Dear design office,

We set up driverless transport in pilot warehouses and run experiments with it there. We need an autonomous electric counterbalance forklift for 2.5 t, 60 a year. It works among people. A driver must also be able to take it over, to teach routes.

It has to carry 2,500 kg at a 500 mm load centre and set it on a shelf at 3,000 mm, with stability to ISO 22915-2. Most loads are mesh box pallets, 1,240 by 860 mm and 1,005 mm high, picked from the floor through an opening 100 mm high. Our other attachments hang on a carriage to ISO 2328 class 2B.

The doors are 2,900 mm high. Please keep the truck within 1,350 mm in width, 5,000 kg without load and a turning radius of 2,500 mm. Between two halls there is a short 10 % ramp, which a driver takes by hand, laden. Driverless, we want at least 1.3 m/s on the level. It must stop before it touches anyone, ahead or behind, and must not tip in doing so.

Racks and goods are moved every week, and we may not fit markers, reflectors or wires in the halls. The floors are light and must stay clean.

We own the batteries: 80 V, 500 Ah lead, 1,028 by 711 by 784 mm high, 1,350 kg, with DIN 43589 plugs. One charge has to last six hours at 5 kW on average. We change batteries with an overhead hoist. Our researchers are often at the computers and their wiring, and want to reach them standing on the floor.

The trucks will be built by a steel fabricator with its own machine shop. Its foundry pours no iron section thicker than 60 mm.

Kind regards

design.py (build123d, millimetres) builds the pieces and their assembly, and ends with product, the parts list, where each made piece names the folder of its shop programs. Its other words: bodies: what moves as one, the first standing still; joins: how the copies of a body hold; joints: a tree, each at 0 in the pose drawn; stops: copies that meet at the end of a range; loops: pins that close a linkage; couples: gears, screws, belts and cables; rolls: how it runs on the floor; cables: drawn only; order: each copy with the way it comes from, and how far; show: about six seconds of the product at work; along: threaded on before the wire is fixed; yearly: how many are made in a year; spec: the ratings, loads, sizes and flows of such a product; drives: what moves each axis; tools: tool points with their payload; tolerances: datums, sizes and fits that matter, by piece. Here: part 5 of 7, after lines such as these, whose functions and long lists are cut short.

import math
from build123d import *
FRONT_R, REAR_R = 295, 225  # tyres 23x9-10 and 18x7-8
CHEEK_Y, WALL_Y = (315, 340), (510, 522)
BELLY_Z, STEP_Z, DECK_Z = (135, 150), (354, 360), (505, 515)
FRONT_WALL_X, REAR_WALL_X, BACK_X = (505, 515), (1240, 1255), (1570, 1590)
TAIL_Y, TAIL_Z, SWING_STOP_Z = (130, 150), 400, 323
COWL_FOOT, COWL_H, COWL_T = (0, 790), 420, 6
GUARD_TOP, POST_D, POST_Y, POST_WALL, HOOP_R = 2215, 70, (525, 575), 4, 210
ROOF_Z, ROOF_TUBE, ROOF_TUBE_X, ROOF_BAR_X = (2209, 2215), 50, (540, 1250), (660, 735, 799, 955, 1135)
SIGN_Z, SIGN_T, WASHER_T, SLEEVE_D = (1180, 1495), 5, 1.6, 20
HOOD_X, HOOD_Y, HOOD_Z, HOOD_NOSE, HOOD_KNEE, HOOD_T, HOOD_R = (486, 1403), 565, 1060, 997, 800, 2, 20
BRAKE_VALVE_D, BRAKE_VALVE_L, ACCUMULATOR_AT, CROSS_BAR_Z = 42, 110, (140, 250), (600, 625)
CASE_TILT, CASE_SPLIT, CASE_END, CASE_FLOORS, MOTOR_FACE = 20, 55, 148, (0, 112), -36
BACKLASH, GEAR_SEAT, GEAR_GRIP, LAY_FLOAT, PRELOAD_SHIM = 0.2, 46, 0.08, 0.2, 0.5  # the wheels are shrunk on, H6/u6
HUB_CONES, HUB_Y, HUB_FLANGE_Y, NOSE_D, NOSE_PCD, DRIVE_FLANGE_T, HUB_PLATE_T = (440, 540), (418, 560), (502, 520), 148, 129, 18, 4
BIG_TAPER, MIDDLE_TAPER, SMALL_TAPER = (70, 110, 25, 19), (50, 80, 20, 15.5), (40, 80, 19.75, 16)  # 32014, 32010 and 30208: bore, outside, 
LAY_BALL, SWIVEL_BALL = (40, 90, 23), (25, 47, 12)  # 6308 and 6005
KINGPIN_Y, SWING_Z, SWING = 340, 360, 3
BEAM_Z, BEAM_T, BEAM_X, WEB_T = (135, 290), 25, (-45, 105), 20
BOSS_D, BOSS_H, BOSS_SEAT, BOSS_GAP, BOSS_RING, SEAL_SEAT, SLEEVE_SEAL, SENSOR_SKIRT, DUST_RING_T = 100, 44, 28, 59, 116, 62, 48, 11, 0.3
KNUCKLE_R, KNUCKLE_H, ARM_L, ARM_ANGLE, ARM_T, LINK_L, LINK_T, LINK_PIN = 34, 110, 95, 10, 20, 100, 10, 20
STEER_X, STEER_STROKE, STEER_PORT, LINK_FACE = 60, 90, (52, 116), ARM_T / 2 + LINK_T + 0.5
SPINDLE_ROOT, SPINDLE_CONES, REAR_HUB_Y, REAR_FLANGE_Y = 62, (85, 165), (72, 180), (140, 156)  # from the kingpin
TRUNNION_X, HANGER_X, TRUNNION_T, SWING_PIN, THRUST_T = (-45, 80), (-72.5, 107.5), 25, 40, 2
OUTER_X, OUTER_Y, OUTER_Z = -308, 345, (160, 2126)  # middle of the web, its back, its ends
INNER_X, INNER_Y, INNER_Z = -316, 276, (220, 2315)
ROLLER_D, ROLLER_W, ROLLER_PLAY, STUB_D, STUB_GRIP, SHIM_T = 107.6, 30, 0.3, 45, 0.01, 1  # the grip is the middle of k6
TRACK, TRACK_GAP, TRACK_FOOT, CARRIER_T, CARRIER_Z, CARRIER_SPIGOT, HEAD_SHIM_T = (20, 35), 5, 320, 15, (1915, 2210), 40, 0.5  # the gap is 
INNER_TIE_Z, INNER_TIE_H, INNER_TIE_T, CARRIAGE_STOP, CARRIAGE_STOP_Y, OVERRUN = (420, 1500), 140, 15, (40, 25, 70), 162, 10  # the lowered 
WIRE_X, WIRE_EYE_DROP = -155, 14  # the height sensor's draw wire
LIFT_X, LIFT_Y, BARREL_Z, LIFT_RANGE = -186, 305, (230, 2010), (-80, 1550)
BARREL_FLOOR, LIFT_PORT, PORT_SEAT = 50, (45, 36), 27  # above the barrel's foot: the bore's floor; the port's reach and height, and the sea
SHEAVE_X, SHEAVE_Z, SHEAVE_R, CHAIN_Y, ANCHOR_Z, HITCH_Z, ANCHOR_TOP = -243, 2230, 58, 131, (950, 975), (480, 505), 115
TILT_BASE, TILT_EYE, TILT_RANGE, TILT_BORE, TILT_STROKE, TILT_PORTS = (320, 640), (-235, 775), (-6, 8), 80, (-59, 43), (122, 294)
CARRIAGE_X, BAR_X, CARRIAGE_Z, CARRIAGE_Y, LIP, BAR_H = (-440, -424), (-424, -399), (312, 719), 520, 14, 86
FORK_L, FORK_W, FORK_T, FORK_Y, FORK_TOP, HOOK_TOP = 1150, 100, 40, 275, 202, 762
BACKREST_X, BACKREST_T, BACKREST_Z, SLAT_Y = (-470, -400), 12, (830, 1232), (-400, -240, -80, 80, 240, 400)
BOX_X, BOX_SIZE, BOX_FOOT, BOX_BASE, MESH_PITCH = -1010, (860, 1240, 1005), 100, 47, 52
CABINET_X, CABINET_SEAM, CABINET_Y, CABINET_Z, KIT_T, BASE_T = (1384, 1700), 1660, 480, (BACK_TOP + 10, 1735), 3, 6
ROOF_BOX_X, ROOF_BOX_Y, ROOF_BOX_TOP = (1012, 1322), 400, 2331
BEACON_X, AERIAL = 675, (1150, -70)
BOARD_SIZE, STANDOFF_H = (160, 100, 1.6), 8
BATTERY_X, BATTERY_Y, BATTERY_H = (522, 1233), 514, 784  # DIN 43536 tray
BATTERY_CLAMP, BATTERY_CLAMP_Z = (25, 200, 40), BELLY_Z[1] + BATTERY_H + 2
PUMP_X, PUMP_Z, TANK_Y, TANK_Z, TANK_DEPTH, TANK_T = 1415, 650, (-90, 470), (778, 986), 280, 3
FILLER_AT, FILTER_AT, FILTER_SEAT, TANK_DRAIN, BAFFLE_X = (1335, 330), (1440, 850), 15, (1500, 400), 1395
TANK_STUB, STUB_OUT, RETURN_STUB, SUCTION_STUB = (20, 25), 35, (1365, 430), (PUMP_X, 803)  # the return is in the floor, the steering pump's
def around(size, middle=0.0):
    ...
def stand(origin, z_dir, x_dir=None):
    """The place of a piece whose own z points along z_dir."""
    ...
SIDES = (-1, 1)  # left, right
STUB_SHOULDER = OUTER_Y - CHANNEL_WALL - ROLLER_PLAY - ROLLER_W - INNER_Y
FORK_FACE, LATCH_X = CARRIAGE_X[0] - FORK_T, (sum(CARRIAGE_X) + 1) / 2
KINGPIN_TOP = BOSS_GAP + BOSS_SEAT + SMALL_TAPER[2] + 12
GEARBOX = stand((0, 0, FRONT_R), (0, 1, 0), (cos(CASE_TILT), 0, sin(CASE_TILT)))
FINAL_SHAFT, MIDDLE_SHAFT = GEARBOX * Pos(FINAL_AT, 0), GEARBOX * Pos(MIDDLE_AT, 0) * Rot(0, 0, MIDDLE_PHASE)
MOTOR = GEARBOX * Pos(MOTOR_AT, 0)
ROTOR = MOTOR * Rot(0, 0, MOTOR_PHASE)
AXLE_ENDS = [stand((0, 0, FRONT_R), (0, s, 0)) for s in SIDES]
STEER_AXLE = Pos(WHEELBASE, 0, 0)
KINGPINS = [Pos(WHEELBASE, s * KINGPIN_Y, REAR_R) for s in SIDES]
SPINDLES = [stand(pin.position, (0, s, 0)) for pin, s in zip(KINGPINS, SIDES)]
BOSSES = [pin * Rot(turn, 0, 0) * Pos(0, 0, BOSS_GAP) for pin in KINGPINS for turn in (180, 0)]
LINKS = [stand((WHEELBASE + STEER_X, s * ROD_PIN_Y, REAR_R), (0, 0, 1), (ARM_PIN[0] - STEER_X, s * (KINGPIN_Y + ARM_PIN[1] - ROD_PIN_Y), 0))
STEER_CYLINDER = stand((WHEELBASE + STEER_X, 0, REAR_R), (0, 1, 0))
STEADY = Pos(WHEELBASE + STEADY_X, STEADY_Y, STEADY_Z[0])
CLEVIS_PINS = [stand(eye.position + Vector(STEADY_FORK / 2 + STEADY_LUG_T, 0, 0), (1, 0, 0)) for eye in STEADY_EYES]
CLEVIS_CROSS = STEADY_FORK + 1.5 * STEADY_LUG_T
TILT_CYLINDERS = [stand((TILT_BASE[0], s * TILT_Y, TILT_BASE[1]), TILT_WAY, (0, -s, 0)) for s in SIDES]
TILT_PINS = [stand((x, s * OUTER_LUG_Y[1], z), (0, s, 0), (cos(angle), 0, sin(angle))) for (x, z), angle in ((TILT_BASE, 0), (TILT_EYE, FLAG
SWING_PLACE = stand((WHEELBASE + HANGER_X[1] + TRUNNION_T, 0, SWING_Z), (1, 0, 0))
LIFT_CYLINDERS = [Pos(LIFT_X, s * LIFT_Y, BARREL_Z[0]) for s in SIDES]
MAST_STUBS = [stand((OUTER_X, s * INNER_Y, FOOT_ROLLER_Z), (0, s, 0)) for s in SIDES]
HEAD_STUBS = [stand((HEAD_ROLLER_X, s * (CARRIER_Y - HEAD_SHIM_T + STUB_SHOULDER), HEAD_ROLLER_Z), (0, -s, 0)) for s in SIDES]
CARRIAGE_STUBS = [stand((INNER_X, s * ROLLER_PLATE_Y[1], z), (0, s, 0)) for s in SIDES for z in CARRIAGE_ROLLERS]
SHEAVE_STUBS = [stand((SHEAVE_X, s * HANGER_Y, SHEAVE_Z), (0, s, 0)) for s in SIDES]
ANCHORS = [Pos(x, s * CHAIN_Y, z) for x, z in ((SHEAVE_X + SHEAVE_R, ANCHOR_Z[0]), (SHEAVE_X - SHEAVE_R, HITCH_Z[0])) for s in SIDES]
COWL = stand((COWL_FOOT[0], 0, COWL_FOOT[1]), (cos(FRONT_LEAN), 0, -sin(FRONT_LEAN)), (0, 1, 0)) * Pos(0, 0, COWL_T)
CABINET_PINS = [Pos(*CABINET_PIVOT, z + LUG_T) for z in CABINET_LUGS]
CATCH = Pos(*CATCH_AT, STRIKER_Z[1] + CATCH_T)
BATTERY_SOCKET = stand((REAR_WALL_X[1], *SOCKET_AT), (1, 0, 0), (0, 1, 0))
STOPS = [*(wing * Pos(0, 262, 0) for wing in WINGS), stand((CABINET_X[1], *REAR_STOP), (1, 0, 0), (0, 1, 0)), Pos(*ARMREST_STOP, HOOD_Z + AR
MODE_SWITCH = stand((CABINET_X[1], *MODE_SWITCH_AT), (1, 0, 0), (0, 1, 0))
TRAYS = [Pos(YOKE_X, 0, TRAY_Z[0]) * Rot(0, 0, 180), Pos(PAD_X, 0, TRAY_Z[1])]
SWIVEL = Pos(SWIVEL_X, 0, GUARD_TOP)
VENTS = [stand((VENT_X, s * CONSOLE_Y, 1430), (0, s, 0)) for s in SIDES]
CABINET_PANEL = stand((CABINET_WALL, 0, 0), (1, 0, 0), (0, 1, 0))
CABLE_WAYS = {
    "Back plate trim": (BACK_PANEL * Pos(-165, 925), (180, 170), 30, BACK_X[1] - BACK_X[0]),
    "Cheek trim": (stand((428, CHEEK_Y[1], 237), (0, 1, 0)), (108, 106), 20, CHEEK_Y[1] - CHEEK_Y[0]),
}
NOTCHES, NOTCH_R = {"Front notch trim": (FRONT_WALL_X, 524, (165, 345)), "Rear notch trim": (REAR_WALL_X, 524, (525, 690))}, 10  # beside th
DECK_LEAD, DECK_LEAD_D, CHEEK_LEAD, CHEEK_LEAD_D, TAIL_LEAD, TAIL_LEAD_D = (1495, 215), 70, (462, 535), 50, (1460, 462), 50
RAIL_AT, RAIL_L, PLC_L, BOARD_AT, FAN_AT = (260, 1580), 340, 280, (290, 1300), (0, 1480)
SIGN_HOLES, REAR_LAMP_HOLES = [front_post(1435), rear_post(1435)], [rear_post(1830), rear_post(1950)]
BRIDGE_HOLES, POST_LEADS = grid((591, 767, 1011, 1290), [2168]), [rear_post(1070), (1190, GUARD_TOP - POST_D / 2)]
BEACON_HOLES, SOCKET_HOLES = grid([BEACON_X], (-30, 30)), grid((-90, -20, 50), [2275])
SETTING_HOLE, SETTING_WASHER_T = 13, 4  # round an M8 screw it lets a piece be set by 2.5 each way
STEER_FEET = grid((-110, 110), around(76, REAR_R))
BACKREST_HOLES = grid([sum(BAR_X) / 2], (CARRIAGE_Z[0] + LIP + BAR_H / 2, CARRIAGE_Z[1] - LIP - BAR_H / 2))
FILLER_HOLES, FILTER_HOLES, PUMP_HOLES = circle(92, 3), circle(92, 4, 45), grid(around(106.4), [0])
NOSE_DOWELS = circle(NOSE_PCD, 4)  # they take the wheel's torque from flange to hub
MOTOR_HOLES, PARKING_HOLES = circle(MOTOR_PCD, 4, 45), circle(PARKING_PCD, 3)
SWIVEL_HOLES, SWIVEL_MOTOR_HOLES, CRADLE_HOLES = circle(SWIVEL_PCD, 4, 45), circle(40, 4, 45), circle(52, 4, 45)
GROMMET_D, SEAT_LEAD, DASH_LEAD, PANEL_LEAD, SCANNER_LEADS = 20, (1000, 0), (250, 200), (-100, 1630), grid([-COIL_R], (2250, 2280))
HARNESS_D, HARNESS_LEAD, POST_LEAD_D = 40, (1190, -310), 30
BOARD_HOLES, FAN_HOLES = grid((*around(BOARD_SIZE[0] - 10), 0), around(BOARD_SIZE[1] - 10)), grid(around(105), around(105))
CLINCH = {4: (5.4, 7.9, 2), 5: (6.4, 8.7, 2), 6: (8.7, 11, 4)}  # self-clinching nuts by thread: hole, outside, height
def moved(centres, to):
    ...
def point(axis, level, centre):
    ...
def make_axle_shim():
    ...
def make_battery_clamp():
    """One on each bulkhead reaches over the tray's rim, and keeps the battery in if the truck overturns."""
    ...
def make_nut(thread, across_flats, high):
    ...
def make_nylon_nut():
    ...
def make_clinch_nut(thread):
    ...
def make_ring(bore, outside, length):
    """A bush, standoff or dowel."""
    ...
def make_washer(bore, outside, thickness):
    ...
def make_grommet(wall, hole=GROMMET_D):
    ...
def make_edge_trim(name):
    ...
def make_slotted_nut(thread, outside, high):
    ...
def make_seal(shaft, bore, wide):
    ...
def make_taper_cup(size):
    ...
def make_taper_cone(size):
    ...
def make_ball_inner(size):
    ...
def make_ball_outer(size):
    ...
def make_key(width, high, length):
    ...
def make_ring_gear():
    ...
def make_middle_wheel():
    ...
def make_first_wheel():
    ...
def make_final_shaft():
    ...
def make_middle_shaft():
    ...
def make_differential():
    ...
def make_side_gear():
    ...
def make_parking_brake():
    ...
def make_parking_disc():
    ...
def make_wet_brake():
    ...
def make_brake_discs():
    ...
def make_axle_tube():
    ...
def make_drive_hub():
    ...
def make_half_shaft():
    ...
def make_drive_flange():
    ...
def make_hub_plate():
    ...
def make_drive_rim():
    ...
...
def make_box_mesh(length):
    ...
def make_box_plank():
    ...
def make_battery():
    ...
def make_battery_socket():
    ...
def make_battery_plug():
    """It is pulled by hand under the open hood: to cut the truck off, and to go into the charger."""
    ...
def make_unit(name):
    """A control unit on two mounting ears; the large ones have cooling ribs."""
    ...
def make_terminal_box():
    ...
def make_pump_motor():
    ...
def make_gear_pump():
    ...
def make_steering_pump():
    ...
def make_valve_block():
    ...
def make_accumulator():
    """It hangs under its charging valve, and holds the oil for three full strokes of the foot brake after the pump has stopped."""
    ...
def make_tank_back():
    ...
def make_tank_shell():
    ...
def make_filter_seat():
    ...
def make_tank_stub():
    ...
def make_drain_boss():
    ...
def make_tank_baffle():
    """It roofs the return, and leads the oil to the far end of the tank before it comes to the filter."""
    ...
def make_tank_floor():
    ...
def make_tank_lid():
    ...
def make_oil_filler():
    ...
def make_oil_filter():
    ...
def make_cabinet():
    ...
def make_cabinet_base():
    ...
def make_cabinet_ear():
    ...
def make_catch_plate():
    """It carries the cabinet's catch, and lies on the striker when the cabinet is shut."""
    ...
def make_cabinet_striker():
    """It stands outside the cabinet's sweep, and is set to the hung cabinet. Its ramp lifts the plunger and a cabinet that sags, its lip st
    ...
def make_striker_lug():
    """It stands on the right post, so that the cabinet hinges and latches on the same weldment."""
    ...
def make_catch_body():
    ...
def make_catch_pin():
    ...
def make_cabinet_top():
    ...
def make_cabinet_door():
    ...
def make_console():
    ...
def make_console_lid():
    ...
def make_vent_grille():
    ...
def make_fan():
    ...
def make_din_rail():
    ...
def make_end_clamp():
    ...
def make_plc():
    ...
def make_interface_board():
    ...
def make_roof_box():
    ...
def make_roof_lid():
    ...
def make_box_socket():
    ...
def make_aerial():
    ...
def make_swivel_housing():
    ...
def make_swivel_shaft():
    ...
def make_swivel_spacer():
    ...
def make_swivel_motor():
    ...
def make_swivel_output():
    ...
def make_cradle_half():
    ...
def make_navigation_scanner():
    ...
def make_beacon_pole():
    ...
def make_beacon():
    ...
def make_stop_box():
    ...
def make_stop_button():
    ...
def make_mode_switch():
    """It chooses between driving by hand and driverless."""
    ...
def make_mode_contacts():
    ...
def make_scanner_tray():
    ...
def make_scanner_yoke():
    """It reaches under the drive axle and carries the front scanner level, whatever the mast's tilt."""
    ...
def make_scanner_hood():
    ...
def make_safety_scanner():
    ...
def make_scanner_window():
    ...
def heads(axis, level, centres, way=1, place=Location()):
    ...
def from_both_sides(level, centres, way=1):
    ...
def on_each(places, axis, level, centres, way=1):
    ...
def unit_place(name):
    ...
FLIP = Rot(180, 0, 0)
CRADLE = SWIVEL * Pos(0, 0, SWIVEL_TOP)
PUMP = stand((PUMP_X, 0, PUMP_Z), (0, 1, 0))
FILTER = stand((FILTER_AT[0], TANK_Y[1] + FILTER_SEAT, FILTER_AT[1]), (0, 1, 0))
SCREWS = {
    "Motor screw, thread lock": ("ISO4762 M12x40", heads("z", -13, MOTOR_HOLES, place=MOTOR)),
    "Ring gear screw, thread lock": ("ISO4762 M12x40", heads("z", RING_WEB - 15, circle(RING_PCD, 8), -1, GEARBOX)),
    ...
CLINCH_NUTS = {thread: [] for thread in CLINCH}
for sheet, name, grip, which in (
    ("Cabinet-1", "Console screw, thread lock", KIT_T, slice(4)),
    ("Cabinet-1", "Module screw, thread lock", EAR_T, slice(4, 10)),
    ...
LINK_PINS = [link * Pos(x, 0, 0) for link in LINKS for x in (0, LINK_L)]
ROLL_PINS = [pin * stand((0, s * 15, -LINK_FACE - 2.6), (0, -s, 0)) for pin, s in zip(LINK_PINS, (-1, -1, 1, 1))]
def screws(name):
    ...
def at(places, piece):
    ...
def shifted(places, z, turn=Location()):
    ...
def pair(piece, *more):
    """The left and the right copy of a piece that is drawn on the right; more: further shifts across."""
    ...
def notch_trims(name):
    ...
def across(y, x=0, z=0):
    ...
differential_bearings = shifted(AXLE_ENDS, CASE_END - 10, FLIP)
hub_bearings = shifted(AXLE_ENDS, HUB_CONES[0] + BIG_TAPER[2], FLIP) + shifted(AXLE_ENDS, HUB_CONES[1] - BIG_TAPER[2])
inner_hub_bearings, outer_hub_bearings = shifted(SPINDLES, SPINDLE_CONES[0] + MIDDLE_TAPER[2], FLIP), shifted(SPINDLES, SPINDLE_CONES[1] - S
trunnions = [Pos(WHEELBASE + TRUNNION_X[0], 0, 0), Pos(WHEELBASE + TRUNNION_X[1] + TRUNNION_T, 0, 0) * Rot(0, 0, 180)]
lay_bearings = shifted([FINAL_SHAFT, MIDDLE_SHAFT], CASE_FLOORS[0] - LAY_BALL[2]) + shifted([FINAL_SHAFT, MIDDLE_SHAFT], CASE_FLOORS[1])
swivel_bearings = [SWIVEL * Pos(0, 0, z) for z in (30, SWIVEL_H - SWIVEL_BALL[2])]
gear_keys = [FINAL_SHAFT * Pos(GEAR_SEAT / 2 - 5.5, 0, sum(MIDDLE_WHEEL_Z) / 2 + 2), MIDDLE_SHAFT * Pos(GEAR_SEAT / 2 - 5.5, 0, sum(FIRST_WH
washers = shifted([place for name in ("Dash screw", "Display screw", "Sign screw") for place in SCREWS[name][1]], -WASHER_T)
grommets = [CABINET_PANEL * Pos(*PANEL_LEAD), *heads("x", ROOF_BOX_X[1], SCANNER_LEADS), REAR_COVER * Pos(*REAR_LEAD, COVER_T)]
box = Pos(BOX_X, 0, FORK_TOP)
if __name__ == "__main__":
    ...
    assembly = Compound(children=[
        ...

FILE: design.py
        MOTOR * make_parking_brake(),  # Parking brake-1
        ROTOR * make_parking_disc(),  # Parking brake disc-1
        MIDDLE_SHAFT * make_middle_shaft(),  # Middle gear shaft-1
        MIDDLE_SHAFT * make_first_wheel(),  # First gear-1
        FINAL_SHAFT * make_final_shaft(),  # Final gear shaft-1
        FINAL_SHAFT * make_middle_wheel(),  # Middle gear-1
        *at(gear_keys, make_key(14, 9, 32)),  # Gear key
        *at(lay_bearings, make_ball_inner(LAY_BALL)),  # Gear bearing inner ring
        *at(lay_bearings, make_ball_outer(LAY_BALL)),  # Gear bearing outer ring
        GEARBOX * make_ring_gear(),  # Ring gear-1
        GEARBOX * make_differential(),  # Differential-1
        *at(AXLE_ENDS, make_side_gear()),  # Side gear
        *at(differential_bearings, make_taper_cup(BIG_TAPER)),  # Differential bearing cup
        *at(differential_bearings, make_taper_cone(BIG_TAPER)),  # Differential bearing cone
        *at(shifted(AXLE_ENDS, CASE_END - 10), make_washer(100, BIG_TAPER[1] - 0.2, PRELOAD_SHIM)),  # Differential shim
        *at(AXLE_ENDS, make_wet_brake()),  # Wet brake
        *at(AXLE_ENDS, make_brake_discs()),  # Wet brake discs
        *at(AXLE_ENDS, make_axle_tube()),  # Axle tube
        *pair(make_axle_shim()),  # Axle shim
        *at(AXLE_ENDS, make_half_shaft()),  # Half shaft
        *at(AXLE_ENDS, make_drive_hub()),  # Drive hub
        *at(hub_bearings, make_taper_cup(BIG_TAPER)),  # Drive hub bearing cup
        *at(hub_bearings, make_taper_cone(BIG_TAPER)),  # Drive hub bearing cone
        *at(shifted(AXLE_ENDS, HUB_Y[0] + 3), make_seal(90, 110, 12)),  # Drive hub seal
        *at(shifted(AXLE_ENDS, HUB_CONES[1]), make_slotted_nut(70, 92, 14)),  # Drive hub nut
        *at(AXLE_ENDS, make_drive_flange()),  # Drive flange
        *at(on_each(AXLE_ENDS, "z", HUB_Y[1] - 18, NOSE_DOWELS), make_ring(0, 10, 35)),  # Hub dowel
        *at(AXLE_ENDS, make_hub_plate()),  # Hub plate
        *at(AXLE_ENDS, make_drive_rim()),  # Drive rim
        *at(AXLE_ENDS, make_drive_tyre()),  # Drive tyre

        *at([STEER_AXLE * Pos(0, 0, z) for z in BEAM_Z], make_beam_plate()),  # Beam plate
        STEER_AXLE * make_beam_web(),  # Beam web-1
        *at(trunnions, make_trunnion_plate()),  # Trunnion plate
        *at(on_each(trunnions, "x", 0, [(0, SWING_Z)]), make_flanged_bush(SWING_PIN, SWING_PIN + 4, 26, 53, THRUST_T)),  # Trunnion bush
        SWING_PLACE * make_swing_pin(),  # Swing pin-1
        *at(BOSSES, make_kingpin_boss()),  # Kingpin boss
        *at(shifted(BOSSES, BOSS_SEAT), make_taper_cup(SMALL_TAPER)),  # Kingpin bearing cup
        *at(shifted(BOSSES, BOSS_SEAT), make_taper_cone(SMALL_TAPER)),  # Kingpin bearing cone
        *at(shifted(BOSSES, 2), make_seal(SLEEVE_SEAL, SEAL_SEAT, 7)),  # Kingpin seal
        *at(BOSSES, make_kingpin_sleeve()),  # Kingpin sleeve
        *at(BOSSES[::2], make_dust_ring()),  # Kingpin dust ring
        *at(KINGPINS, make_kingpin()),  # Kingpin
        *at(shifted(KINGPINS, BOSS_GAP + BOSS_SEAT + SMALL_TAPER[2]), make_slotted_nut(40, 58, 11)),  # Kingpin nut
        *at(shifted(KINGPINS, KINGPIN_TOP), make_kingpin_magnet()),  # Kingpin magnet
        *at(BOSSES[1::2], make_kingpin_sensor()),  # Kingpin angle sensor
        *at(SPINDLES, make_knuckle()),  # Knuckle
        *at(on_each(KINGPINS, "x", -35, [(0, 38)]), make_ring(8, 13, 70)),  # Kingpin spring pin
        *at([link * Pos(LINK_L, 0, -ARM_T / 2) for link in LINKS], make_ring(LINK_PIN + 0.1, LINK_PIN + 3, ARM_T)),  # Steering arm bush
        *at(SPINDLES, make_steer_hub()),  # Steer hub
        *at(inner_hub_bearings, make_taper_cup(MIDDLE_TAPER)),  # Inner hub bearing cup
        *at(inner_hub_bearings, make_taper_cone(MIDDLE_TAPER)),  # Inner hub bearing cone
        *at(outer_hub_bearings, make_taper_cup(SMALL_TAPER)),  # Steer hub bearing cup
        *at(outer_hub_bearings, make_taper_cone(SMALL_TAPER)),  # Steer hub bearing cone
        *at(shifted(SPINDLES, REAR_HUB_Y[0] + 2), make_seal(60, 80, 8)),  # Steer hub seal
        *at(shifted(SPINDLES, SPINDLE_CONES[1]), make_slotted_nut(40, 58, 11)),  # Steer hub nut
        *at(shifted(SPINDLES, REAR_HUB_Y[1]), make_hub_cap()),  # Hub cap
        *at(SPINDLES, make_steer_rim()),  # Steer rim
        *at(SPINDLES, make_steer_tyre()),  # Steer tyre
        STEER_CYLINDER * make_steer_barrel(),  # Steering cylinder-1
        STEER_CYLINDER * make_steer_rod(),  # Steering rod-1
        *at([link * Pos(0, 0, s * (ARM_T + LINK_T + 1) / 2) for link in LINKS for s in SIDES], make_steering_link()),  # Steering link
        *at(LINK_PINS, make_link_pin()),  # Link pin
        *at(ROLL_PINS, make_ring(3, 5, 30)),  # Link spring pin
        STEADY * make_stabiliser_barrel(),  # Stabiliser cylinder-1
        STEADY * make_stabiliser_rod(),  # Stabiliser rod-1
        *at(CLEVIS_PINS, make_clevis_pin()),  # Stabiliser pin
        *at(on_each(CLEVIS_PINS, "y", -20, [(0, -CLEVIS_CROSS)]), make_ring(2.4, 4, 40)),  # Stabiliser spring pin

        *at([Pos(OUTER_X, s * OUTER_Y, 0) * Rot(0, 0, 90 + 90 * s) for s in SIDES], make_outer_channel()),  # Outer mast channel
        make_low_tie(),  # Low tie-1
        *pair(make_pivot_bracket()),  # Pivot bracket
        *pair(make_pivot_cap()),  # Pivot cap
        *at([end * Rot(0, 0, turn) for turn in (180, 0) for end in AXLE_ENDS], make_pivot_shell()),  # Pivot shell
        *pair(make_cylinder_foot()),  # Cylinder foot
        *pair(make_cylinder_guide()),  # Cylinder guide
        *pair(make_mast_lug()),  # Mast lug
        *pair(make_eye_bridge()),  # Eye bridge
        *pair(make_eye_plate()),  # Eye plate
        make_middle_tie(),  # Middle tie-1
        *pair(make_anchor_lug()),  # Anchor lug
        *pair(make_upper_tie_arm()),  # Upper tie arm
        make_upper_tie(),  # Upper tie-1
        *pair(make_mast_doubler()),  # Mast doubler
        *pair(make_mast_tab()),  # Mast tab
        *at(LIFT_CYLINDERS, make_lift_barrel()),  # Lift cylinder
        *at([place * stand((PORT_SEAT, 0, LIFT_PORT[1]), (1, 0, 0)) for place in LIFT_CYLINDERS], make_burst_valve()),  # Hose-burst valve
        *at(LIFT_CYLINDERS, make_lift_rod()),  # Lift rod
        *at(TILT_CYLINDERS, make_tilt_barrel()),  # Tilt cylinder
        *at(TILT_CYLINDERS, make_tilt_rod()),  # Tilt rod
        *at(TILT_PINS, make_tilt_pin()),  # Tilt pin
        *at([*TILT_PINS, SWING_PLACE], make_pin_flag()),  # Pin flag
        *at([Pos(INNER_X, -INNER_Y, 0), Pos(INNER_X, INNER_Y, sum(INNER_Z)) * FLIP], make_inner_channel()),  # Inner mast channel
        *pair(make_track_bar()),  # Track bar
        *pair(make_roller_carrier()),  # Roller carrier
        *at(HEAD_STUBS, make_head_stub()),  # Head stub
        *at(shifted(HEAD_STUBS, STUB_SHOULDER - HEAD_SHIM_T), make_washer(STUB_D + 0.15, 55, HEAD_SHIM_T)),  # Head roller shim
        *at(HEAD_STUBS, make_head_roller()),  # Head roller
        *pair(make_wear_pad()),  # Wear pad
        *at([Pos(0, 0, z - INNER_TIE_Z[0]) for z in INNER_TIE_Z], make_inner_tie()),  # Inner tie
        *pair(make_carriage_stop()),  # Carriage stop
        make_top_tie(),  # Top tie-1
        Pos(WIRE_X, 0, INNER_Z[1]) * FLIP * make_wire_eye(),  # Wire eye-1
        *pair(make_head_cheek()),  # Head cheek
        *pair(make_sheave_hanger()),  # Sheave hanger
        *at(MAST_STUBS + CARRIAGE_STUBS + SHEAVE_STUBS, make_roller_stub()),  # Roller stub
        *at(shifted(MAST_STUBS + CARRIAGE_STUBS + SHEAVE_STUBS, STUB_SHOULDER - SHIM_T), make_washer(STUB_D + 0.15, 55, SHIM_T)),  # Roller shim
        *at(MAST_STUBS + CARRIAGE_STUBS, make_mast_roller()),  # Mast roller
        *at(SHEAVE_STUBS, make_sheave_bearing()),  # Sheave bearing
        *at(SHEAVE_STUBS, make_chain_sheave()),  # Chain sheave
        *at(shifted(SHEAVE_STUBS, STUB_SHOULDER + ROLLER_W), make_sheave_washer()),  # Sheave washer
        *at(ANCHORS, make_chain_anchor()),  # Chain anchor
        *at(shifted(ANCHORS, 0, FLIP) + shifted(ANCHORS, ANCHOR_Z[1] - ANCHOR_Z[0]), make_nut(16, 24, 14.8)),  # Anchor nut

        make_carriage_plate(),  # Carriage plate-1
        *at([Pos(0, 0, z) for x, z in BACKREST_HOLES], make_carriage_bar()),  # Carriage bar
        *pair(make_roller_plate()),  # Roller plate
        make_hitch_plate(),  # Hitch plate-1
        *at(across(FORK_Y), make_fork()),  # Fork
        *at(across(FORK_Y, LATCH_X, HOOK_TOP), make_fork_latch()),  # Fork latch
        *pair(make_backrest_post()),  # Backrest post
        *at([Pos(0, 0, z) for z in (BACKREST_Z[0], BACKREST_Z[1] - 18)], make_backrest_rail()),  # Backrest rail
        *at([Pos(0, y, 0) for y in SLAT_Y], make_backrest_slat()),  # Backrest slat
        box * make_box_frame(),  # Box pallet-1
        *at([box * place for place in across(BOX_SIZE[1] / 2 - 17)], make_box_mesh(BOX_SIZE[0] - 30)),  # Box pallet end mesh
        *at([box * Rot(0, 0, 90) * place for place in across(BOX_SIZE[0] / 2 - 17)], make_box_mesh(BOX_SIZE[1] - 38)),  # Box pallet side mesh
        *at([box * Pos(208 * (k - 1.5), 0, 0) for k in range(4)], make_box_plank()),  # Box pallet plank

        Pos(sum(BATTERY_X) / 2, 0, BELLY_Z[1]) * make_battery(),  # Battery-1
        *at([Pos(x, 0, 0) for x in (FRONT_WALL_X[1] + BATTERY_CLAMP[0] / 2, REAR_WALL_X[0] - BATTERY_CLAMP[0] / 2)], make_battery_clamp()),  # Battery clamp
        BATTERY_SOCKET * make_battery_socket(),  # Battery socket-1
        BATTERY_SOCKET * make_battery_plug(),  # Battery plug-1
        PUMP * make_pump_motor(),  # Pump motor-1
        PUMP * make_gear_pump(),  # Gear pump-1
        Pos(0, 0, DECK_Z[1]) * make_steering_pump(),  # Steering pump unit-1
        make_valve_block(),  # Valve block-1
        Pos(*ACCUMULATOR_AT, CROSS_BAR_Z[0]) * make_accumulator(),  # Brake accumulator-1
        make_tank_back(),  # Tank back-1
        make_tank_shell(),  # Tank shell-1
        make_tank_floor(),  # Tank floor-1
        make_tank_lid(),  # Tank lid-1
        *at(heads("z", TANK_Z[0] - STUB_OUT, [RETURN_STUB]) + heads("y", TANK_Y[0] - STUB_OUT, [SUCTION_STUB]), make_tank_stub()),  # Tank stub
        make_tank_baffle(),  # Tank baffle-1
        Pos(*TANK_DRAIN, TANK_Z[0] - 12) * make_drain_boss(),  # Drain boss-1
        make_filter_seat(),  # Filter seat-1
        FILTER * make_oil_filter(),  # Oil filter-1
        Pos(*FILLER_AT, TANK_Z[1]) * make_oil_filler(),  # Oil filler-1
        unit_place("Traction inverter") * make_unit("Traction inverter"),  # Traction inverter-1
        unit_place("Pump inverter") * make_unit("Pump inverter"),  # Pump inverter-1
        unit_place("Main controller") * make_unit("Main controller"),  # Main controller-1
        unit_place("Contactor panel") * make_unit("Contactor panel"),  # Contactor panel-1
        unit_place("Steering pump controller") * make_unit("Steering pump controller"),  # Steering pump controller-1
        unit_place("Terminal box") * make_terminal_box(),  # Terminal box-1
        unit_place("Horn") * make_unit("Horn"),  # Horn-1
        unit_place("Front module") * make_unit("Front module"),  # Front module-1
        unit_place("Safety distributor") * make_unit("Safety distributor"),  # Safety distributor-1
        unit_place("Tilt sensor") * make_unit("Tilt sensor"),  # Tilt sensor-1
        unit_place("Height encoder") * make_unit("Height encoder"),  # Height encoder-1

        make_cabinet(),  # Cabinet-1
        make_cabinet_base(),  # Cabinet base-1
        make_cabinet_top(),  # Cabinet top-1
        make_cabinet_door(),  # Cabinet door-1
        *at(CABINET_PINS, make_cabinet_ear()),  # Cabinet ear
        make_catch_plate(),  # Catch plate-1
        make_cabinet_striker(),  # Cabinet striker-1
        make_striker_lug(),  # Striker lug-1
        CATCH * make_catch_body(),  # Cabinet catch-1
        CATCH * make_catch_pin(),  # Cabinet catch pin-1
        unit_place("Cabinet connector") * make_unit("Cabinet connector"),  # Cabinet connector-1
        make_console(),  # Console-1
        make_console_lid(),  # Console lid-1
        *at(VENTS, make_vent_grille()),  # Vent grille
        unit_place("Touch panel") * make_unit("Touch panel"),  # Touch panel-1
        unit_place("Industrial PC") * make_unit("Industrial PC"),  # Industrial PC-1
        unit_place("Converter") * make_unit("Converter"),  # Converter-1

        CABINET_PANEL * Pos(*FAN_AT) * make_fan(),  # Cabinet fan-1
        CABINET_PANEL * Pos(*RAIL_AT) * make_din_rail(),  # DIN rail-1
        CABINET_PANEL * Pos(*RAIL_AT) * make_plc(),  # Safety PLC-1
        *at([CABINET_PANEL * Pos(*RAIL_AT) * Pos(x, 0) for x in around(PLC_L + 10)], make_end_clamp()),  # Rail end clamp
        CABINET_PANEL * Pos(*BOARD_AT, STANDOFF_H) * make_interface_board(),  # Interface board-1
        *at(heads("z", -KIT_T, moved(BOARD_HOLES, BOARD_AT), place=CABINET_PANEL), make_ring(3, 4.2, STANDOFF_H + KIT_T)),  # Board standoff
        *at(STOPS, make_stop_box()),  # Emergency stop box
        *at(STOPS, make_stop_button()),  # Emergency stop button
        MODE_SWITCH * make_mode_switch(),  # Mode switch-1
        MODE_SWITCH * make_mode_contacts(),  # Mode switch contacts-1
        make_roof_box(),  # Roof box-1
        make_roof_lid(),  # Roof lid-1
        *at(heads("x", ROOF_BOX_X[0], SOCKET_HOLES, -1), make_box_socket()),  # Roof box socket
        *at(heads("x", ROOF_BOX_X[0] + KIT_T, SOCKET_HOLES), make_nut(16, 19, 5)),  # Socket nut
        Pos(*AERIAL, ROOF_BOX_TOP + 2 * KIT_T) * make_aerial(),  # Aerial-1
        Pos(*AERIAL, ROOF_BOX_TOP + KIT_T) * FLIP * make_nut(8, 13, 4),  # Aerial nut-1
        unit_place("WLAN client") * make_unit("WLAN client"),  # WLAN client-1
        unit_place("Swivel driver") * make_unit("Swivel driver"),  # Swivel driver-1
        unit_place("Roof terminals") * make_unit("Roof terminals"),  # Roof terminals-1
        SWIVEL * make_swivel_housing(),  # Swivel housing-1
        SWIVEL * make_swivel_shaft(),  # Swivel shaft-1
        SWIVEL * make_swivel_spacer(),  # Swivel spacer-1
        *at(swivel_bearings, make_ball_inner(SWIVEL_BALL)),  # Swivel bearing inner ring
        *at(swivel_bearings, make_ball_outer(SWIVEL_BALL)),  # Swivel bearing outer ring
        SWIVEL * Pos(0, 0, 30) * FLIP * make_slotted_nut(25, 38, 9),  # Swivel nut-1
        SWIVEL * make_swivel_motor(),  # Swivel gear motor-1
        SWIVEL * make_swivel_output(),  # Swivel motor shaft-1
        *at([CRADLE * Rot(0, 0, turn) for turn in (180, 0)], make_cradle_half()),  # Scanner cradle
        CRADLE * make_navigation_scanner(),  # Navigation scanner-1
        Pos(BEACON_X, 0, GUARD_TOP) * make_beacon_pole(),  # Beacon pole-1
        Pos(BEACON_X, 0, GUARD_TOP) * make_beacon(),  # Beacon-1
        make_scanner_yoke(),  # Scanner yoke-1
        *at(TRAYS, make_scanner_tray()),  # Scanner tray
        *at(TRAYS, make_safety_scanner()),  # Safety scanner
        *at([tray * Pos(89, 0, 0) for tray in TRAYS], make_scanner_window()),  # Safety scanner window
        TRAYS[1] * make_scanner_hood(),  # Scanner hood-1

        *at(grommets, make_grommet(KIT_T)),  # Grommet
        Pos(*SEAT_LEAD, HOOD_Z) * make_grommet(HOOD_T),  # Hood grommet-1
        COWL * Pos(*DASH_LEAD) * make_grommet(COWL_T),  # Cowl grommet-1
        Pos(*HARNESS_LEAD, GUARD_TOP + KIT_T) * make_grommet(GUARD_TOP + KIT_T - ROOF_Z[0], HARNESS_D),  # Roof grommet-1
        *at(heads("y", -POST_Y[0], POST_LEADS), make_grommet(POST_WALL, POST_LEAD_D)),  # Post grommet
        Pos(*DECK_LEAD, DECK_Z[1]) * make_grommet(DECK_Z[1] - DECK_Z[0], DECK_LEAD_D),  # Deck grommet-1
        *at(from_both_sides(TAIL_Y[1], [TAIL_LEAD]), make_grommet(TAIL_Y[1] - TAIL_Y[0], TAIL_LEAD_D)),  # Tail grommet
        stand((CHEEK_LEAD[0], -CHEEK_Y[1], CHEEK_LEAD[1]), (0, -1, 0)) * make_grommet(CHEEK_Y[1] - CHEEK_Y[0], CHEEK_LEAD_D),  # Cheek grommet-1
        CABLE_WAYS["Back plate trim"][0] * make_edge_trim("Back plate trim"),  # Back plate trim-1
        *at([Pos(0, y, 0) * CABLE_WAYS["Cheek trim"][0] for y in (-sum(CHEEK_Y), 0)], make_edge_trim("Cheek trim")),  # Cheek trim
        *notch_trims("Front notch trim"),  # Front notch trim
        *notch_trims("Rear notch trim"),  # Rear notch trim
        *at(washers, make_washer(6.4, 18, WASHER_T)),  # Large washer
        *at(shifted(SCREWS["Bracket bolt, thread lock"][1][:6], -SETTING_WASHER_T), make_washer(8.4, 21, SETTING_WASHER_T)),  # Setting washer
        *at(from_both_sides(POST_Y[0], SIGN_HOLES, -1), make_nylon_nut()),  # Sign nut
        *at([place for sheet, place in CLINCH_NUTS[4]], make_clinch_nut(4)),  # Clinch nut M4
        *at([place for sheet, place in CLINCH_NUTS[5]], make_clinch_nut(5)),  # Clinch nut M5
        *at([place for sheet, place in CLINCH_NUTS[6]], make_clinch_nut(6)),  # Clinch nut M6

        *screws("Motor screw, thread lock"),  # Motor screw, thread lock
        *screws("Ring gear screw, thread lock"),  # Ring gear screw, thread lock
        *screws("Gear case screw"),  # Gear case screw
        *screws("Parking brake screw"),  # Parking brake screw
        *screws("Axle tube screw"),  # Axle tube screw
        *screws("Axle bolt"),  # Axle bolt
        *screws("Drive flange bolt, thread lock"),  # Drive flange bolt, thread lock
        *screws("Drive wheel bolt"),  # Drive wheel bolt
        *screws("Steer wheel bolt"),  # Steer wheel bolt
        *screws("Steer cylinder screw"),  # Steer cylinder screw
        *screws("Sensor set screw, thread lock"),  # Sensor set screw, thread lock
        *screws("Flag screw, thread lock"),  # Flag screw, thread lock
        *screws("Pivot cap screw"),  # Pivot cap screw
        *screws("Mast blanking screw"),  # Mast blanking screw
        *screws("Carrier screw, thread lock"),  # Carrier screw, thread lock
        *screws("Bracket bolt, thread lock"),  # Bracket bolt, thread lock
        *screws("Carriage stop screw, thread lock"),  # Carriage stop screw, thread lock
        *screws("Barrel screw"),  # Barrel screw
        *screws("Rod screw, thread lock"),  # Rod screw, thread lock
        *screws("Sheave bolt, thread lock"),  # Sheave bolt, thread lock
        *screws("Backrest bolt"),  # Backrest bolt
        *screws("Counterweight bolt"),  # Counterweight bolt
        *screws("Ledge bolt"),  # Ledge bolt
        *screws("Rear cover screw, thread lock"),  # Rear cover screw, thread lock
        *screws("Pump motor bolt"),  # Pump motor bolt
        *screws("Pump screw"),  # Pump screw
        *screws("Steering pump screw"),  # Steering pump screw
        *screws("Tank screw, thread lock"),  # Tank screw, thread lock
        *screws("Filler screw"),  # Filler screw
        *screws("Filter screw"),  # Filter screw
        *screws("Module screw, thread lock"),  # Module screw, thread lock
        *screws("Valve screw"),  # Valve screw
        *screws("Inverter screw, thread lock"),  # Inverter screw, thread lock
        *screws("Hinge bolt, thread lock"),  # Hinge bolt, thread lock
        *screws("Latch screw, thread lock"),  # Latch screw, thread lock
        *screws("Battery clamp bolt"),  # Battery clamp bolt
        *screws("Socket screw, thread lock"),  # Socket screw, thread lock
        *screws("Cover screw"),  # Cover screw
        *screws("Bay cover screw, thread lock"),  # Bay cover screw, thread lock
        *screws("Floor screw"),  # Floor screw
        *screws("Frame blanking screw"),  # Frame blanking screw
        *screws("Pedal screw, thread lock"),  # Pedal screw, thread lock
        *screws("Column screw"),  # Column screw
        *screws("Dash screw"),  # Dash screw
        *screws("Display screw"),  # Display screw
        *screws("Handle screw, thread lock"),  # Handle screw, thread lock
        *screws("Seat screw, thread lock"),  # Seat screw, thread lock
        *screws("Guard screw"),  # Guard screw
        *screws("Bridge screw"),  # Bridge screw
        *screws("Sign screw"),  # Sign screw
        *screws("Lamp screw"),  # Lamp screw
        *screws("Rear lamp screw"),  # Rear lamp screw
        *screws("Door screw, thread lock"),  # Door screw, thread lock
        *screws("Console screw, thread lock"),  # Console screw, thread lock
        *screws("Rail screw, thread lock"),  # Rail screw, thread lock
        *screws("Fan screw"),  # Fan screw
        *screws("Board screw"),  # Board screw
        *screws("Vent screw"),  # Vent screw
        *screws("Stop screw"),  # Stop screw
        *screws("Roof box screw, thread lock"),  # Roof box screw, thread lock
        *screws("Roof unit screw"),  # Roof unit screw
        *screws("Roof lid screw, thread lock"),  # Roof lid screw, thread lock
        *screws("Beacon screw"),  # Beacon screw
        *screws("Swivel motor screw"),  # Swivel motor screw
        *screws("Swivel housing screw"),  # Swivel housing screw
        *screws("Swivel set screw, thread lock"),  # Swivel set screw, thread lock
        *screws("Cradle screw, thread lock"),  # Cradle screw, thread lock
        *screws("Tray screw, thread lock"),  # Tray screw, thread lock
        *screws("Yoke bolt, thread lock"),  # Yoke bolt, thread lock
        *screws("Scanner screw, thread lock"),  # Scanner screw, thread lock
    ])


ORANGE, BLACK, MAST_GREY, YELLOW = "#f25c0c paint", "#1d1d1f paint", "#2a2b2a paint", "#e6c400 paint"
PLATE, SHEET, GEAR_STEEL, TOUGH_STEEL = "structural steel S355", "steel DC01", "case-hardening steel 16MnCr5", "alloy steel 42CrMo4"


def made(material, finish, *names, **more):
    return {name: {"folder": name.lower().replace(" ", "_"), "material": material, "finish": finish, **more} for name in names}


def bought(article, *parts, **more):
    """One article of trade, from (name, finish, grams) parts; a fourth entry lists that part's threads."""
    return {name: {"bought": article, "finish": finish, "grams": grams, **({"threads": threads[0]} if threads else {}), **more} for name, finish, grams, *threads in parts}


def thread(d, axis, span, centres=((0, 0),), male=False, pitch=None):
    pitch = pitch or {3: 0.5, 5: 0.8, 6: 1, 8: 1.25, 10: 1.5, 12: 1.75, 16: 2}[d]
    return [{"male": male, "d": d, "pitch": pitch, "from": list(point(axis, span[0], c)), "to": list(point(axis, span[1], c))} for c in centres]


def bearing(article, name, grams, rings=("cup", "cone")):
    return bought(article, *((f"{name} {ring}", "ground steel", g) for ring, g in zip(rings, grams)), material="bearing steel 100Cr6")


def seal(name, size, grams):
    return bought(f"rotary shaft seal {size}, type A, nbr", (name, "black rubber", grams), material="rubber NBR")


def slotted_nut(name, article, d, pitch, high, grams):
    return bought(f"slotted lock nut {article}, M{d} x {pitch}, with locking insert", (name, "steel", grams, thread(d, "z", (0, high), pitch=pitch)), material="steel C45")


RINGS = ("inner ring", "outer ring")
SCREW_FINISHES = {**dict.fromkeys(("Drive flange bolt, thread lock", "Drive wheel bolt", "Steer wheel bolt", "Guard screw", "Cover screw", "Carrier screw, thread lock"), "blackened steel"),
                  **dict.fromkeys(("Frame blanking screw", "Bridge screw"), "zinc steel"), **dict.fromkeys(("Mast blanking screw", "Backrest bolt"), "#d8cf9e zinc steel")}
PIECES = {
    **made(PLATE, ORANGE, "Belly plate", "Rear bulkhead", "Side plate", "Axle cheek", "Cross bar", "Fender", "Fender skirt", "Step tread", "Step back", "Tilt lug", "Deck", "Back plate", "Tail rail", "Weight ledge", "Axle hanger",
           "Column post", "Battery stop", "Lug gusset", "Strut lug", "Door tab", "Hood bearer", "Foot tab", "Cabinet ear", "Catch plate"),
    **made(PLATE, BLACK, "Front bulkhead", "Cowl cheek", "Cowl plate", "Cowl wing", "Post plate", "Stabiliser lug", "Guard hoop", "Front guard leg", "Rear guard leg", "Bridge tube", "Bridge plate", "Guard sleeve",
           "Lower cabinet lug", "Upper cabinet lug", "Hinge plate", "Hood bracket", "Hood stop", "Roof tube", "Roof bar", "Visor", "Roof plate", "Beacon plate", "Lamp bracket", "Floor plate", "Toe board", "Scanner yoke",
           "Beam plate", "Beam web", "Trunnion plate", "Kingpin boss", "Steering link"),
    **made(PLATE, "#343236 paint", "Sill"),
    **made(PLATE, MAST_GREY, "Outer mast channel", "Low tie", "Pivot bracket", "Pivot cap", "Cylinder foot", "Cylinder guide", "Mast lug", "Eye bridge", "Eye plate", "Middle tie", "Anchor lug", "Upper tie arm", "Upper tie",
           "Mast doubler", "Mast tab", "Roller carrier", "Head stub", "Inner mast channel", "Track bar", "Inner tie", "Top tie", "Head cheek", "Sheave hanger", "Roller stub", "Carriage plate", "Carriage bar", "Roller plate", "Hitch plate", "Backrest post", "Backrest rail", "Backrest slat"),
    **made(TOUGH_STEEL, BLACK, "Knuckle", threads=thread(40, "z", (SPINDLE_CONES[1] + 12, SPINDLE_CONES[1] - 1), male=True, pitch=1.5)),
    **made(PLATE, "#c9b060 zinc steel", "Tilt pin", "Swing pin", "Pin flag", "Drawbar pin", "Sheave washer"),
    **made(SHEET, "zinc steel", "Axle shim", "Guard shim"),
    **made("cast iron", ORANGE, "Counterweight"),
    **made(PLATE, BLACK, "Ballast"),
    **made("cast iron", BLACK, "Left gear case", "Right gear case"),
    **made("ductile iron", BLACK, "Drive hub", "Steer hub"),
    **made("ductile iron", BLACK, "Axle tube", threads=thread(70, "z", (HUB_Y[1] - 5, HUB_CONES[1] - 1), male=True, pitch=2)),
    **made(GEAR_STEEL, "steel", "Ring gear", "Middle gear", "First gear", "Motor pinion", "Final gear shaft", "Middle gear shaft", "Link pin"),
    **made(TOUGH_STEEL, "steel", "Half shaft", "Kingpin sleeve"),
    **made(TOUGH_STEEL, "steel", "Kingpin", threads=thread(40, "z", (KINGPIN_TOP - 0.75, KINGPIN_TOP - 12.75), male=True, pitch=1.5)),
    **made(TOUGH_STEEL, BLACK, "Drive flange"),
    **made("mild steel S235", BLACK, "Hub plate", "Hub cap", "Tank back", "Tank shell", "Tank floor", "Tank lid", "Tank stub", "Tank baffle", "Drain boss", "Filter seat"),
    **made("mild steel S235", YELLOW, "Scanner tray", "Scanner hood"),
    **made(SHEET, ORANGE, "Hood", "Cabinet", "Cabinet top", "Cabinet door", "Console", "Console lid", "Console foot", "Battery guide"),
    **made("mild steel S235", ORANGE, "Cabinet base"),
    **made(SHEET, "#29272a paint", "Battery cover", "Bay cover", "Bay door", "Rear cover"),
    **made(SHEET, "#3d3536 paint", "Roof box", "Roof lid"),
    **made("rubber NR", "black rubber", "Floor mat", "Toe mat", "Hood pad"),
    **made("ABS", "#202022 plastic", "Dash"),
    **made("acrylic", "white plastic", "Sign"),
    **made("aluminium 6061-T6", "anodised aluminium", "Swivel housing"),
    **made("aluminium 6061-T6", "aluminium", "Swivel spacer"),
    **made("stainless steel 303", "stainless steel", "Swivel shaft", threads=thread(25, "z", (8, 31), male=True, pitch=1.5)),
    **made("aluminium 5052-H32", "#6b5f58 paint", "Scanner cradle"),
    **made("FR4", "green", "Interface board"),
    **made(PLATE, "zinc steel", "Cabinet striker", "Battery clamp", "Carriage stop"),
    **made(PLATE, ORANGE, "Latch plate"),
    **made(PLATE, BLACK, "Stop bracket", "Striker lug"),
    **made("phosphor bronze", "bronze", "Wear pad"),
    **{name: {"bought": size, **({"finish": SCREW_FINISHES[name]} if name in SCREW_FINISHES else {})} for name, (size, places) in SCREWS.items()},
    "Case dowel": {"bought": "ISO2338 10x30"},
    "Hub dowel": {"bought": "ISO8734 10x35"},
    "Anchor nut": {"bought": "ISO4032 M16"},
    "Sign nut": {"bought": "ISO7040 M6"},
    "Aerial nut": {"bought": "ISO4035 M8x1"},
    **{f"Clinch nut M{d}": {"bought": f"CLINCH M{d}"} for d in CLINCH},
    "Board standoff": {"bought": f"STANDOFF M3x{STANDOFF_H + KIT_T}"},
    **bought("AC induction traction motor 80 V 17.1 kW, 55 N m rated, 170 N m peak, 3300 rpm, sealed through shaft, with an encoder and a second, two-channel safety encoder", ("Traction motor stator", BLACK, 56000, thread(12, "z", (MOTOR_FACE, MOTOR_FACE - 22), MOTOR_HOLES)), ("Traction motor rotor", "steel", 30000)),
    **bought("spring-applied brake 150 N m, 24 V 85 W, bore 30, with hand release", ("Parking brake", "zinc steel", 14000), ("Parking brake disc", "steel", 900)),
    **bought("four-pinion bevel differential gearbox, 4500 N m", ("Differential", "steel", 15000), ("Side gear", "steel", 1500)),
    **bought("wet four-disc brake 2800 N m at 45 bar, ring piston 130 cm2", ("Wet brake", BLACK, 9500), ("Wet brake discs", "bronze", 2300)),
    **bought("wheel 23x9-10, solid non-marking tyre on a 10 inch rim", ("Drive rim", BLACK, 16000), ("Drive tyre", "#7b7064 rubber", 48000)),
    **bought("wheel 18x7-8, solid non-marking tyre on an 8 inch rim", ("Steer rim", BLACK, 8000), ("Steer tyre", "#7b7064 rubber", 20000)),
    **bearing("single-row taper roller bearing 70 x 110 x 25 (32014)", "Differential bearing", (200, 640)),
    **bearing("single-row taper roller bearing 70 x 110 x 25 (32014)", "Drive hub bearing", (200, 640)),
    **bearing("single-row taper roller bearing 40 x 80 x 19.75 (30208)", "Kingpin bearing", (139, 281)),
    **bearing("single-row taper roller bearing 40 x 80 x 19.75 (30208)", "Steer hub bearing", (139, 281)),
    **bearing("single-row taper roller bearing 50 x 80 x 20 (32010)", "Inner hub bearing", (95, 245)),
    **bearing("ball bearing 6308, 40 x 90 x 23", "Gear bearing", (300, 330), RINGS),
    **bearing("ball bearing 6005-2RS, 25 x 47 x 12", "Swivel bearing", (38, 42), RINGS),
    **seal("Motor shaft seal", "30 x 47 x 7", 15), **seal("Drive hub seal", "90 x 110 x 12", 80), **seal("Kingpin seal", "48 x 62 x 7", 18), **seal("Steer hub seal", "60 x 80 x 8", 39),
    **slotted_nut("Drive hub nut", "KMK14", 70, 2, 14, 270), **slotted_nut("Kingpin nut", "KMK8", 40, 1.5, 11, 100), **slotted_nut("Steer hub nut", "KMK8", 40, 1.5, 11, 100), **slotted_nut("Swivel nut", "KMK5", 25, 1.5, 9, 35),
    **bought("taper screw plug DIN906 M16x1.5, steel, hexagon socket 8", ("Oil plug", "blackened steel", 12, thread(16, "z", (0, -10), male=True, pitch=1.5)), material="mild steel S235"),
    **bought("breather plug M16x1.5 with seal", ("Breather", "zinc steel", 45, thread(16, "z", (0, -10), male=True, pitch=1.5))),
    **bought("hose-burst valve M18x1.5, closing at 32 l/min", ("Hose-burst valve", "zinc steel", 65, thread(18, "z", (0, -12), male=True, pitch=1.5))),
    **bought("shaft circlip DIN 471 35 x 1.5, groove 33 x 1.6", ("Pinion circlip", "blackened steel", 4), material="spring steel"),
    **bought("shim ring 100 x 110 x 0.5, steel; its thickness is chosen to set the preload", ("Differential shim", "steel", 6)),
    **bought("sheet steel dust ring for a 30208 cone", ("Kingpin dust ring", "zinc steel", 9)),
    **bought("spring pin ISO8752 5 x 30", ("Link spring pin", "blackened steel", 3), material="spring steel"),
    **bought("feather key 14 x 9 x 32, DIN 6885 form A, C45", ("Gear key", "steel", 29)),
    **bought("feather key 10 x 8 x 32, DIN 6885 form A, C45", ("Pinion key", "steel", 19)),
    **bought("feather key 8 x 7 x 32, DIN 6885 form A, C45", ("Brake key", "steel", 13)),
    **bought("hardened and ground diamond dowel pin 10 m6 x 30", ("Case diamond pin", "ground steel", 15)),
    **bought("shim ring 45 x 55 x 1, steel, DIN 988; its thickness is chosen to set the side play", ("Roller shim", "steel", 6)),
    **bought("shim ring 45 x 55 x 0.5, steel, DIN 988; its thickness is chosen to set the side play", ("Head roller shim", "steel", 3)),
    **bought("large washer M6, 6.4 x 18 x 1.6, DIN 9021", ("Large washer", "zinc steel", 3)),
    **bought("heavy washer M8, 8.4 x 21 x 4, DIN 7349", ("Setting washer", "zinc steel", 9)),
    **bought("washer ISO7089 10.5 x 20 x 2, 200 HV", ("Guard washer", "blackened steel", 3.6)),
    **bought("screw end clamp for 35 mm rail", ("Rail end clamp", "grey plastic", 15)),
    **{name: {"bought": f"cable grommet, hole {hole}, groove {wall}", "finish": "black rubber", "material": "rubber EPDM"}
       for name, hole, wall in (("Grommet", GROMMET_D, KIT_T), ("Hood grommet", GROMMET_D, HOOD_T), ("Cowl grommet", GROMMET_D, COWL_T), ("Roof grommet", HARNESS_D, GUARD_TOP + KIT_T - ROOF_Z[0]),
                                ("Post grommet", POST_LEAD_D, POST_WALL), ("Tail grommet", TAIL_LEAD_D, TAIL_Y[1] - TAIL_Y[0]), ("Deck grommet", DECK_LEAD_D, DECK_Z[1] - DECK_Z[0]), ("Cheek grommet", CHEEK_LEAD_D, CHEEK_Y[1] - CHEEK_Y[0]))},
    **{name: {"bought": f"edge trim grommet for {wall} mm plate, cut to an opening of {long} x {wide}", "finish": "black rubber", "material": "rubber EPDM"} for name, (place, (long, wide), radius, wall) in CABLE_WAYS.items()},
    **{name: {"bought": f"edge trim grommet for {wall[1] - wall[0]} mm plate, cut to length", "finish": "black rubber", "material": "rubber EPDM"} for name, (wall, root, span) in NOTCHES.items()},
    **bought("flanged wrapped composite bush 40 x 44 x 26, flange 53 x 2", ("Trunnion bush", "bronze", 60)),
    **bought("wrapped composite bush 20 x 23 x 20", ("Steering arm bush", "bronze", 15)),
    **bought("flanged bronze half bearing shell 120 x 130 x 44, graphite-plugged", ("Pivot shell", "bronze", 400), material="phosphor bronze"),
    **bought("spring pin ISO8752 13 x 70", ("Kingpin spring pin", "blackened steel", 45), material="spring steel"),
    **bought("clevis pin ISO2341 B 16 x 45, 4 mm cross hole, zinc-plated", ("Stabiliser pin", "zinc steel", 86), material="steel C45"),
    **bought("spring pin ISO8752 4 x 40", ("Stabiliser spring pin", "blackened steel", 2.5), material="spring steel"),
    **bought("shoulder screw ISO7379 16 x 25, M12, with thread lock", ("Pivot shoulder screw", "blackened steel", 85, thread(12, "z", (0, -18), male=True))),
    **bought("kingpin cap with two-channel Hall angle sensor, 24 V", ("Kingpin angle sensor", "zinc steel", 550, [t for s in SIDES for t in thread(5, "x", (s * (BOSS_D / 2 + 6), s * BOSS_D / 2), [(0, BOSS_H - SENSOR_SKIRT / 2)])])),
    **bought("screw-in position magnet M8 for a Hall angle sensor, with thread lock", ("Kingpin magnet", "stainless steel", 12, thread(8, "z", (0, -12), male=True))),
    **bought("hydraulic through-rod steering cylinder 70/40 x 180, 60 bar", ("Steering cylinder", BLACK, 5700, thread(12, "x", (WEB_T / 2 - STEER_X, WEB_T / 2 - STEER_X + 24), [(z - REAR_R, y) for y, z in STEER_FEET])), ("Steering rod", "chrome", 5600)),
    **bought("hydraulic swing lock cylinder 32/16 x 30 with 24 V solenoid valve, relief 160 bar", ("Stabiliser cylinder", BLACK, 1100), ("Stabiliser rod", "chrome", 250)),
    **bought("hydraulic lift cylinder 50/40 x 1630, single acting, 180 bar", ("Lift cylinder", MAST_GREY, 16000, thread(12, "z", (0, 22)) + thread(18, "x", (PORT_SEAT, PORT_SEAT - 12), [(0, LIFT_PORT[1])], pitch=1.5)),
             ("Lift rod", "chrome", 19000, thread(12, "z", (INNER_Z[1] - BARREL_Z[0], INNER_Z[1] - BARREL_Z[0] - 26)))),
    **bought(f"hydraulic tilt cylinder {TILT_BORE}/32 x {TILT_STROKE[1] - TILT_STROKE[0]}, double acting, 180 bar, bushed eyes for 35 mm pins, rod eye adjustable", ("Tilt cylinder", BLACK, 9500), ("Tilt rod", "chrome", 5600)),
    **bought("combined mast roller bearing 107.6 x 45 x 30", ("Mast roller", "ground steel", 1650), material="bearing steel 100Cr6"),
    **bought("combined mast roller bearing 107.6 x 45 x 30, its side thrust roller standing 7 proud", ("Head roller", "ground steel", 1900), material="bearing steel 100Cr6"),
    **bought("eye bolt M6, with thread lock", ("Wire eye", "zinc steel", 15, thread(6, "z", (0, -10), male=True))),
    **bought("leaf chain sheave 122 x 36 for BL634 with sealed ball bearing of C3 clearance, bore 45", ("Sheave bearing", "ground steel", 500), ("Chain sheave", "steel", 1150)),
    **bought("leaf chain anchor bolt M16 for BL634", ("Chain anchor", "blackened steel", 400, thread(16, "z", (ANCHOR_TOP - 48, -30), male=True))),
    **bought("index plunger M16, pin 12", ("Fork latch", "blackened steel", 130, thread(16, "z", (0, -22), male=True))),
    **bought("forged fork arm ISO 2328 class 2B, 100 x 40 x 1150, 1250 kg at 500 mm, heat-treated and tested to ISO 2330", ("Fork", BLACK, 51000, thread(16, "z", (HOOK_TOP, CARRIAGE_Z[1]), [(LATCH_X, 0)]))),
    **bought("mesh box pallet, 1240 long", ("Box pallet", "#1f4f96 paint", 50000), ("Box pallet end mesh", "#1f4f96 paint", 3000), ("Box pallet side mesh", "#1f4f96 paint", 4500), ("Box pallet plank", "pine", 3700), prop=True),
    **bought("lead-acid traction battery 80 V 500 Ah, 40 cells in a DIN 43536 tray, with central watering", ("Battery", "dark grey paint", 1350000)),
    **bought("AC induction pump motor 80 V 18.6 kW, 2550 rpm", ("Pump motor", BLACK, 68000, thread(10, "z", (160, 138), PUMP_HOLES))),
    **bought("gear pump 22 cm3, 180 bar, SAE A flange", ("Gear pump", "aluminium", 5500)),
    **bought("steering pump unit, DC motor 80 V 1.1 kW, 60 bar", ("Steering pump unit", BLACK, 14000)),
    **bought("DC motor chopper 80 V 40 A with its own line contactor and precharge, soft start, CAN", ("Steering pump controller", "aluminium", 900)),
    **bought("three-section proportional valve block 24 V with CAN coil drivers, relief 180 bar, tilt lock valve, lowering brake valve 48 l/min, and a two-channel lift pressure sensor", ("Valve block", "dark grey paint", 14000)),
    **bought("tank-top filler breather with raised neck, dipstick, strainer and flange gasket", ("Oil filler", "black plastic", 320)),
    **bought("side-wall suction filter 60 l/min with shut-off valve and flange gasket", ("Oil filter", "aluminium", 1100)),
    **bought("electronic horn and travel sounder 24 V 12 W, 105 dB", ("Horn", "black plastic", 350)),
    **bought("traction inverter 80 V 450 A, with a quick-stop input and two-channel safe torque off", ("Traction inverter", "aluminium", 6500)),
    **bought("pump inverter 80 V 350 A", ("Pump inverter", "aluminium", 6500)),
    **bought("truck and stability controller 24 V, CAN", ("Main controller", "black plastic", 1300)),
    **bought("contactor and fuse panel 80 V: two 400 A contactors in series with mirror contacts and 24 V coils, precharge, fuses 355 A, 250 A and 30 A; 10 A control fuse ahead of the contactors", ("Contactor panel", "grey plastic", 6500)),
    **bought("CAN I/O and junction module 24 V", ("Front module", "black plastic", 600)),
    **bought("passive distributor box for two-channel safety circuits, 8 sockets and a trunk", ("Safety distributor", "#e6b800 plastic", 450)),
    **bought("terminal block with eight plug sockets", ("Roof terminals", "grey plastic", 350)),
    **bought("two-channel tilt angle sensor 24 V, 4-20 mA", ("Tilt sensor", "black plastic", 150)),
    **bought("two-channel draw-wire sensor 3000 mm, 24 V, 4-20 mA", ("Height encoder", "aluminium", 1000)),
    **bought("fanless industrial PC 24 V 60 W", ("Industrial PC", "grey paint", 4000)),
    **bought("isolated DC converter 80 V to 24 V 600 W, with remote-on input and five fused outputs", ("Converter", "aluminium", 2200)),
    **bought("touch panel 24 V 8 W", ("Touch panel", "#e8e6e0 plastic", 700)),
    **bought("WLAN client with Ethernet switch, 24 V 6 W", ("WLAN client", "grey plastic", 600)),
    **bought("servo driver 24 V 5 A, CAN", ("Swivel driver", "aluminium", 350)),
    **bought("fail-safe PLC 24 V with two-channel digital, analogue and encoder inputs, safe speed and stop ramp monitoring, force-guided relays and CAN, clips on 35 mm rail", ("Safety PLC", "dark grey plastic", 2200)),
    **bought("DIN rail 35 x 7.5 x 340", ("DIN rail", "zinc steel", 115)),
    **bought("fan 120 x 25, 24 V 4 W, with finger guards", ("Cabinet fan", "black plastic", 150)),
    **bought("fan 120 x 25, 24 V 12 W, IP68, with finger guards", ("Inverter fan", "black plastic", 170)),
    **bought("vent grille 46 x 476", ("Vent grille", "black plastic", 80)),
    **bought("emergency stop button in a box 68 x 68 x 53, 2 NC contacts", ("Emergency stop box", "#e6b800 plastic", 150), ("Emergency stop button", "#d42a14 plastic", 30)),
    **bought("panel key switch head 22 mm, 2 positions, maintained", ("Mode switch", "black plastic", 36, thread(22, "z", (-KIT_T, -16), male=True, pitch=1.5))),
    **bought("contact block 1 NO + 1 NC, positive opening, with ring nut M22", ("Mode switch contacts", "grey plastic", 34, thread(22, "z", (-KIT_T, -18), pitch=1.5))),
    **bought("panel socket M16, 8 poles", ("Roof box socket", "black plastic", 20, thread(16, "z", (0, -10), male=True, pitch=1.5))),
    **bought("lock nut M16 x 1.5, nickel-plated brass", ("Socket nut", "nickel", 5, thread(16, "z", (0, 5), pitch=1.5))),
    **bought("rod aerial 2.4 GHz, M8 stud", ("Aerial", "black plastic", 25, thread(8, "z", (0, -8), male=True, pitch=1))),
    **bought("planetary gear motor 24 V 60 W, 100:1, 4 N m, with absolute encoder and holding brake", ("Swivel gear motor", "black paint", 1300, thread(5, "z", (-6, -16), SWIVEL_MOTOR_HOLES)), ("Swivel motor shaft", "steel", 90)),
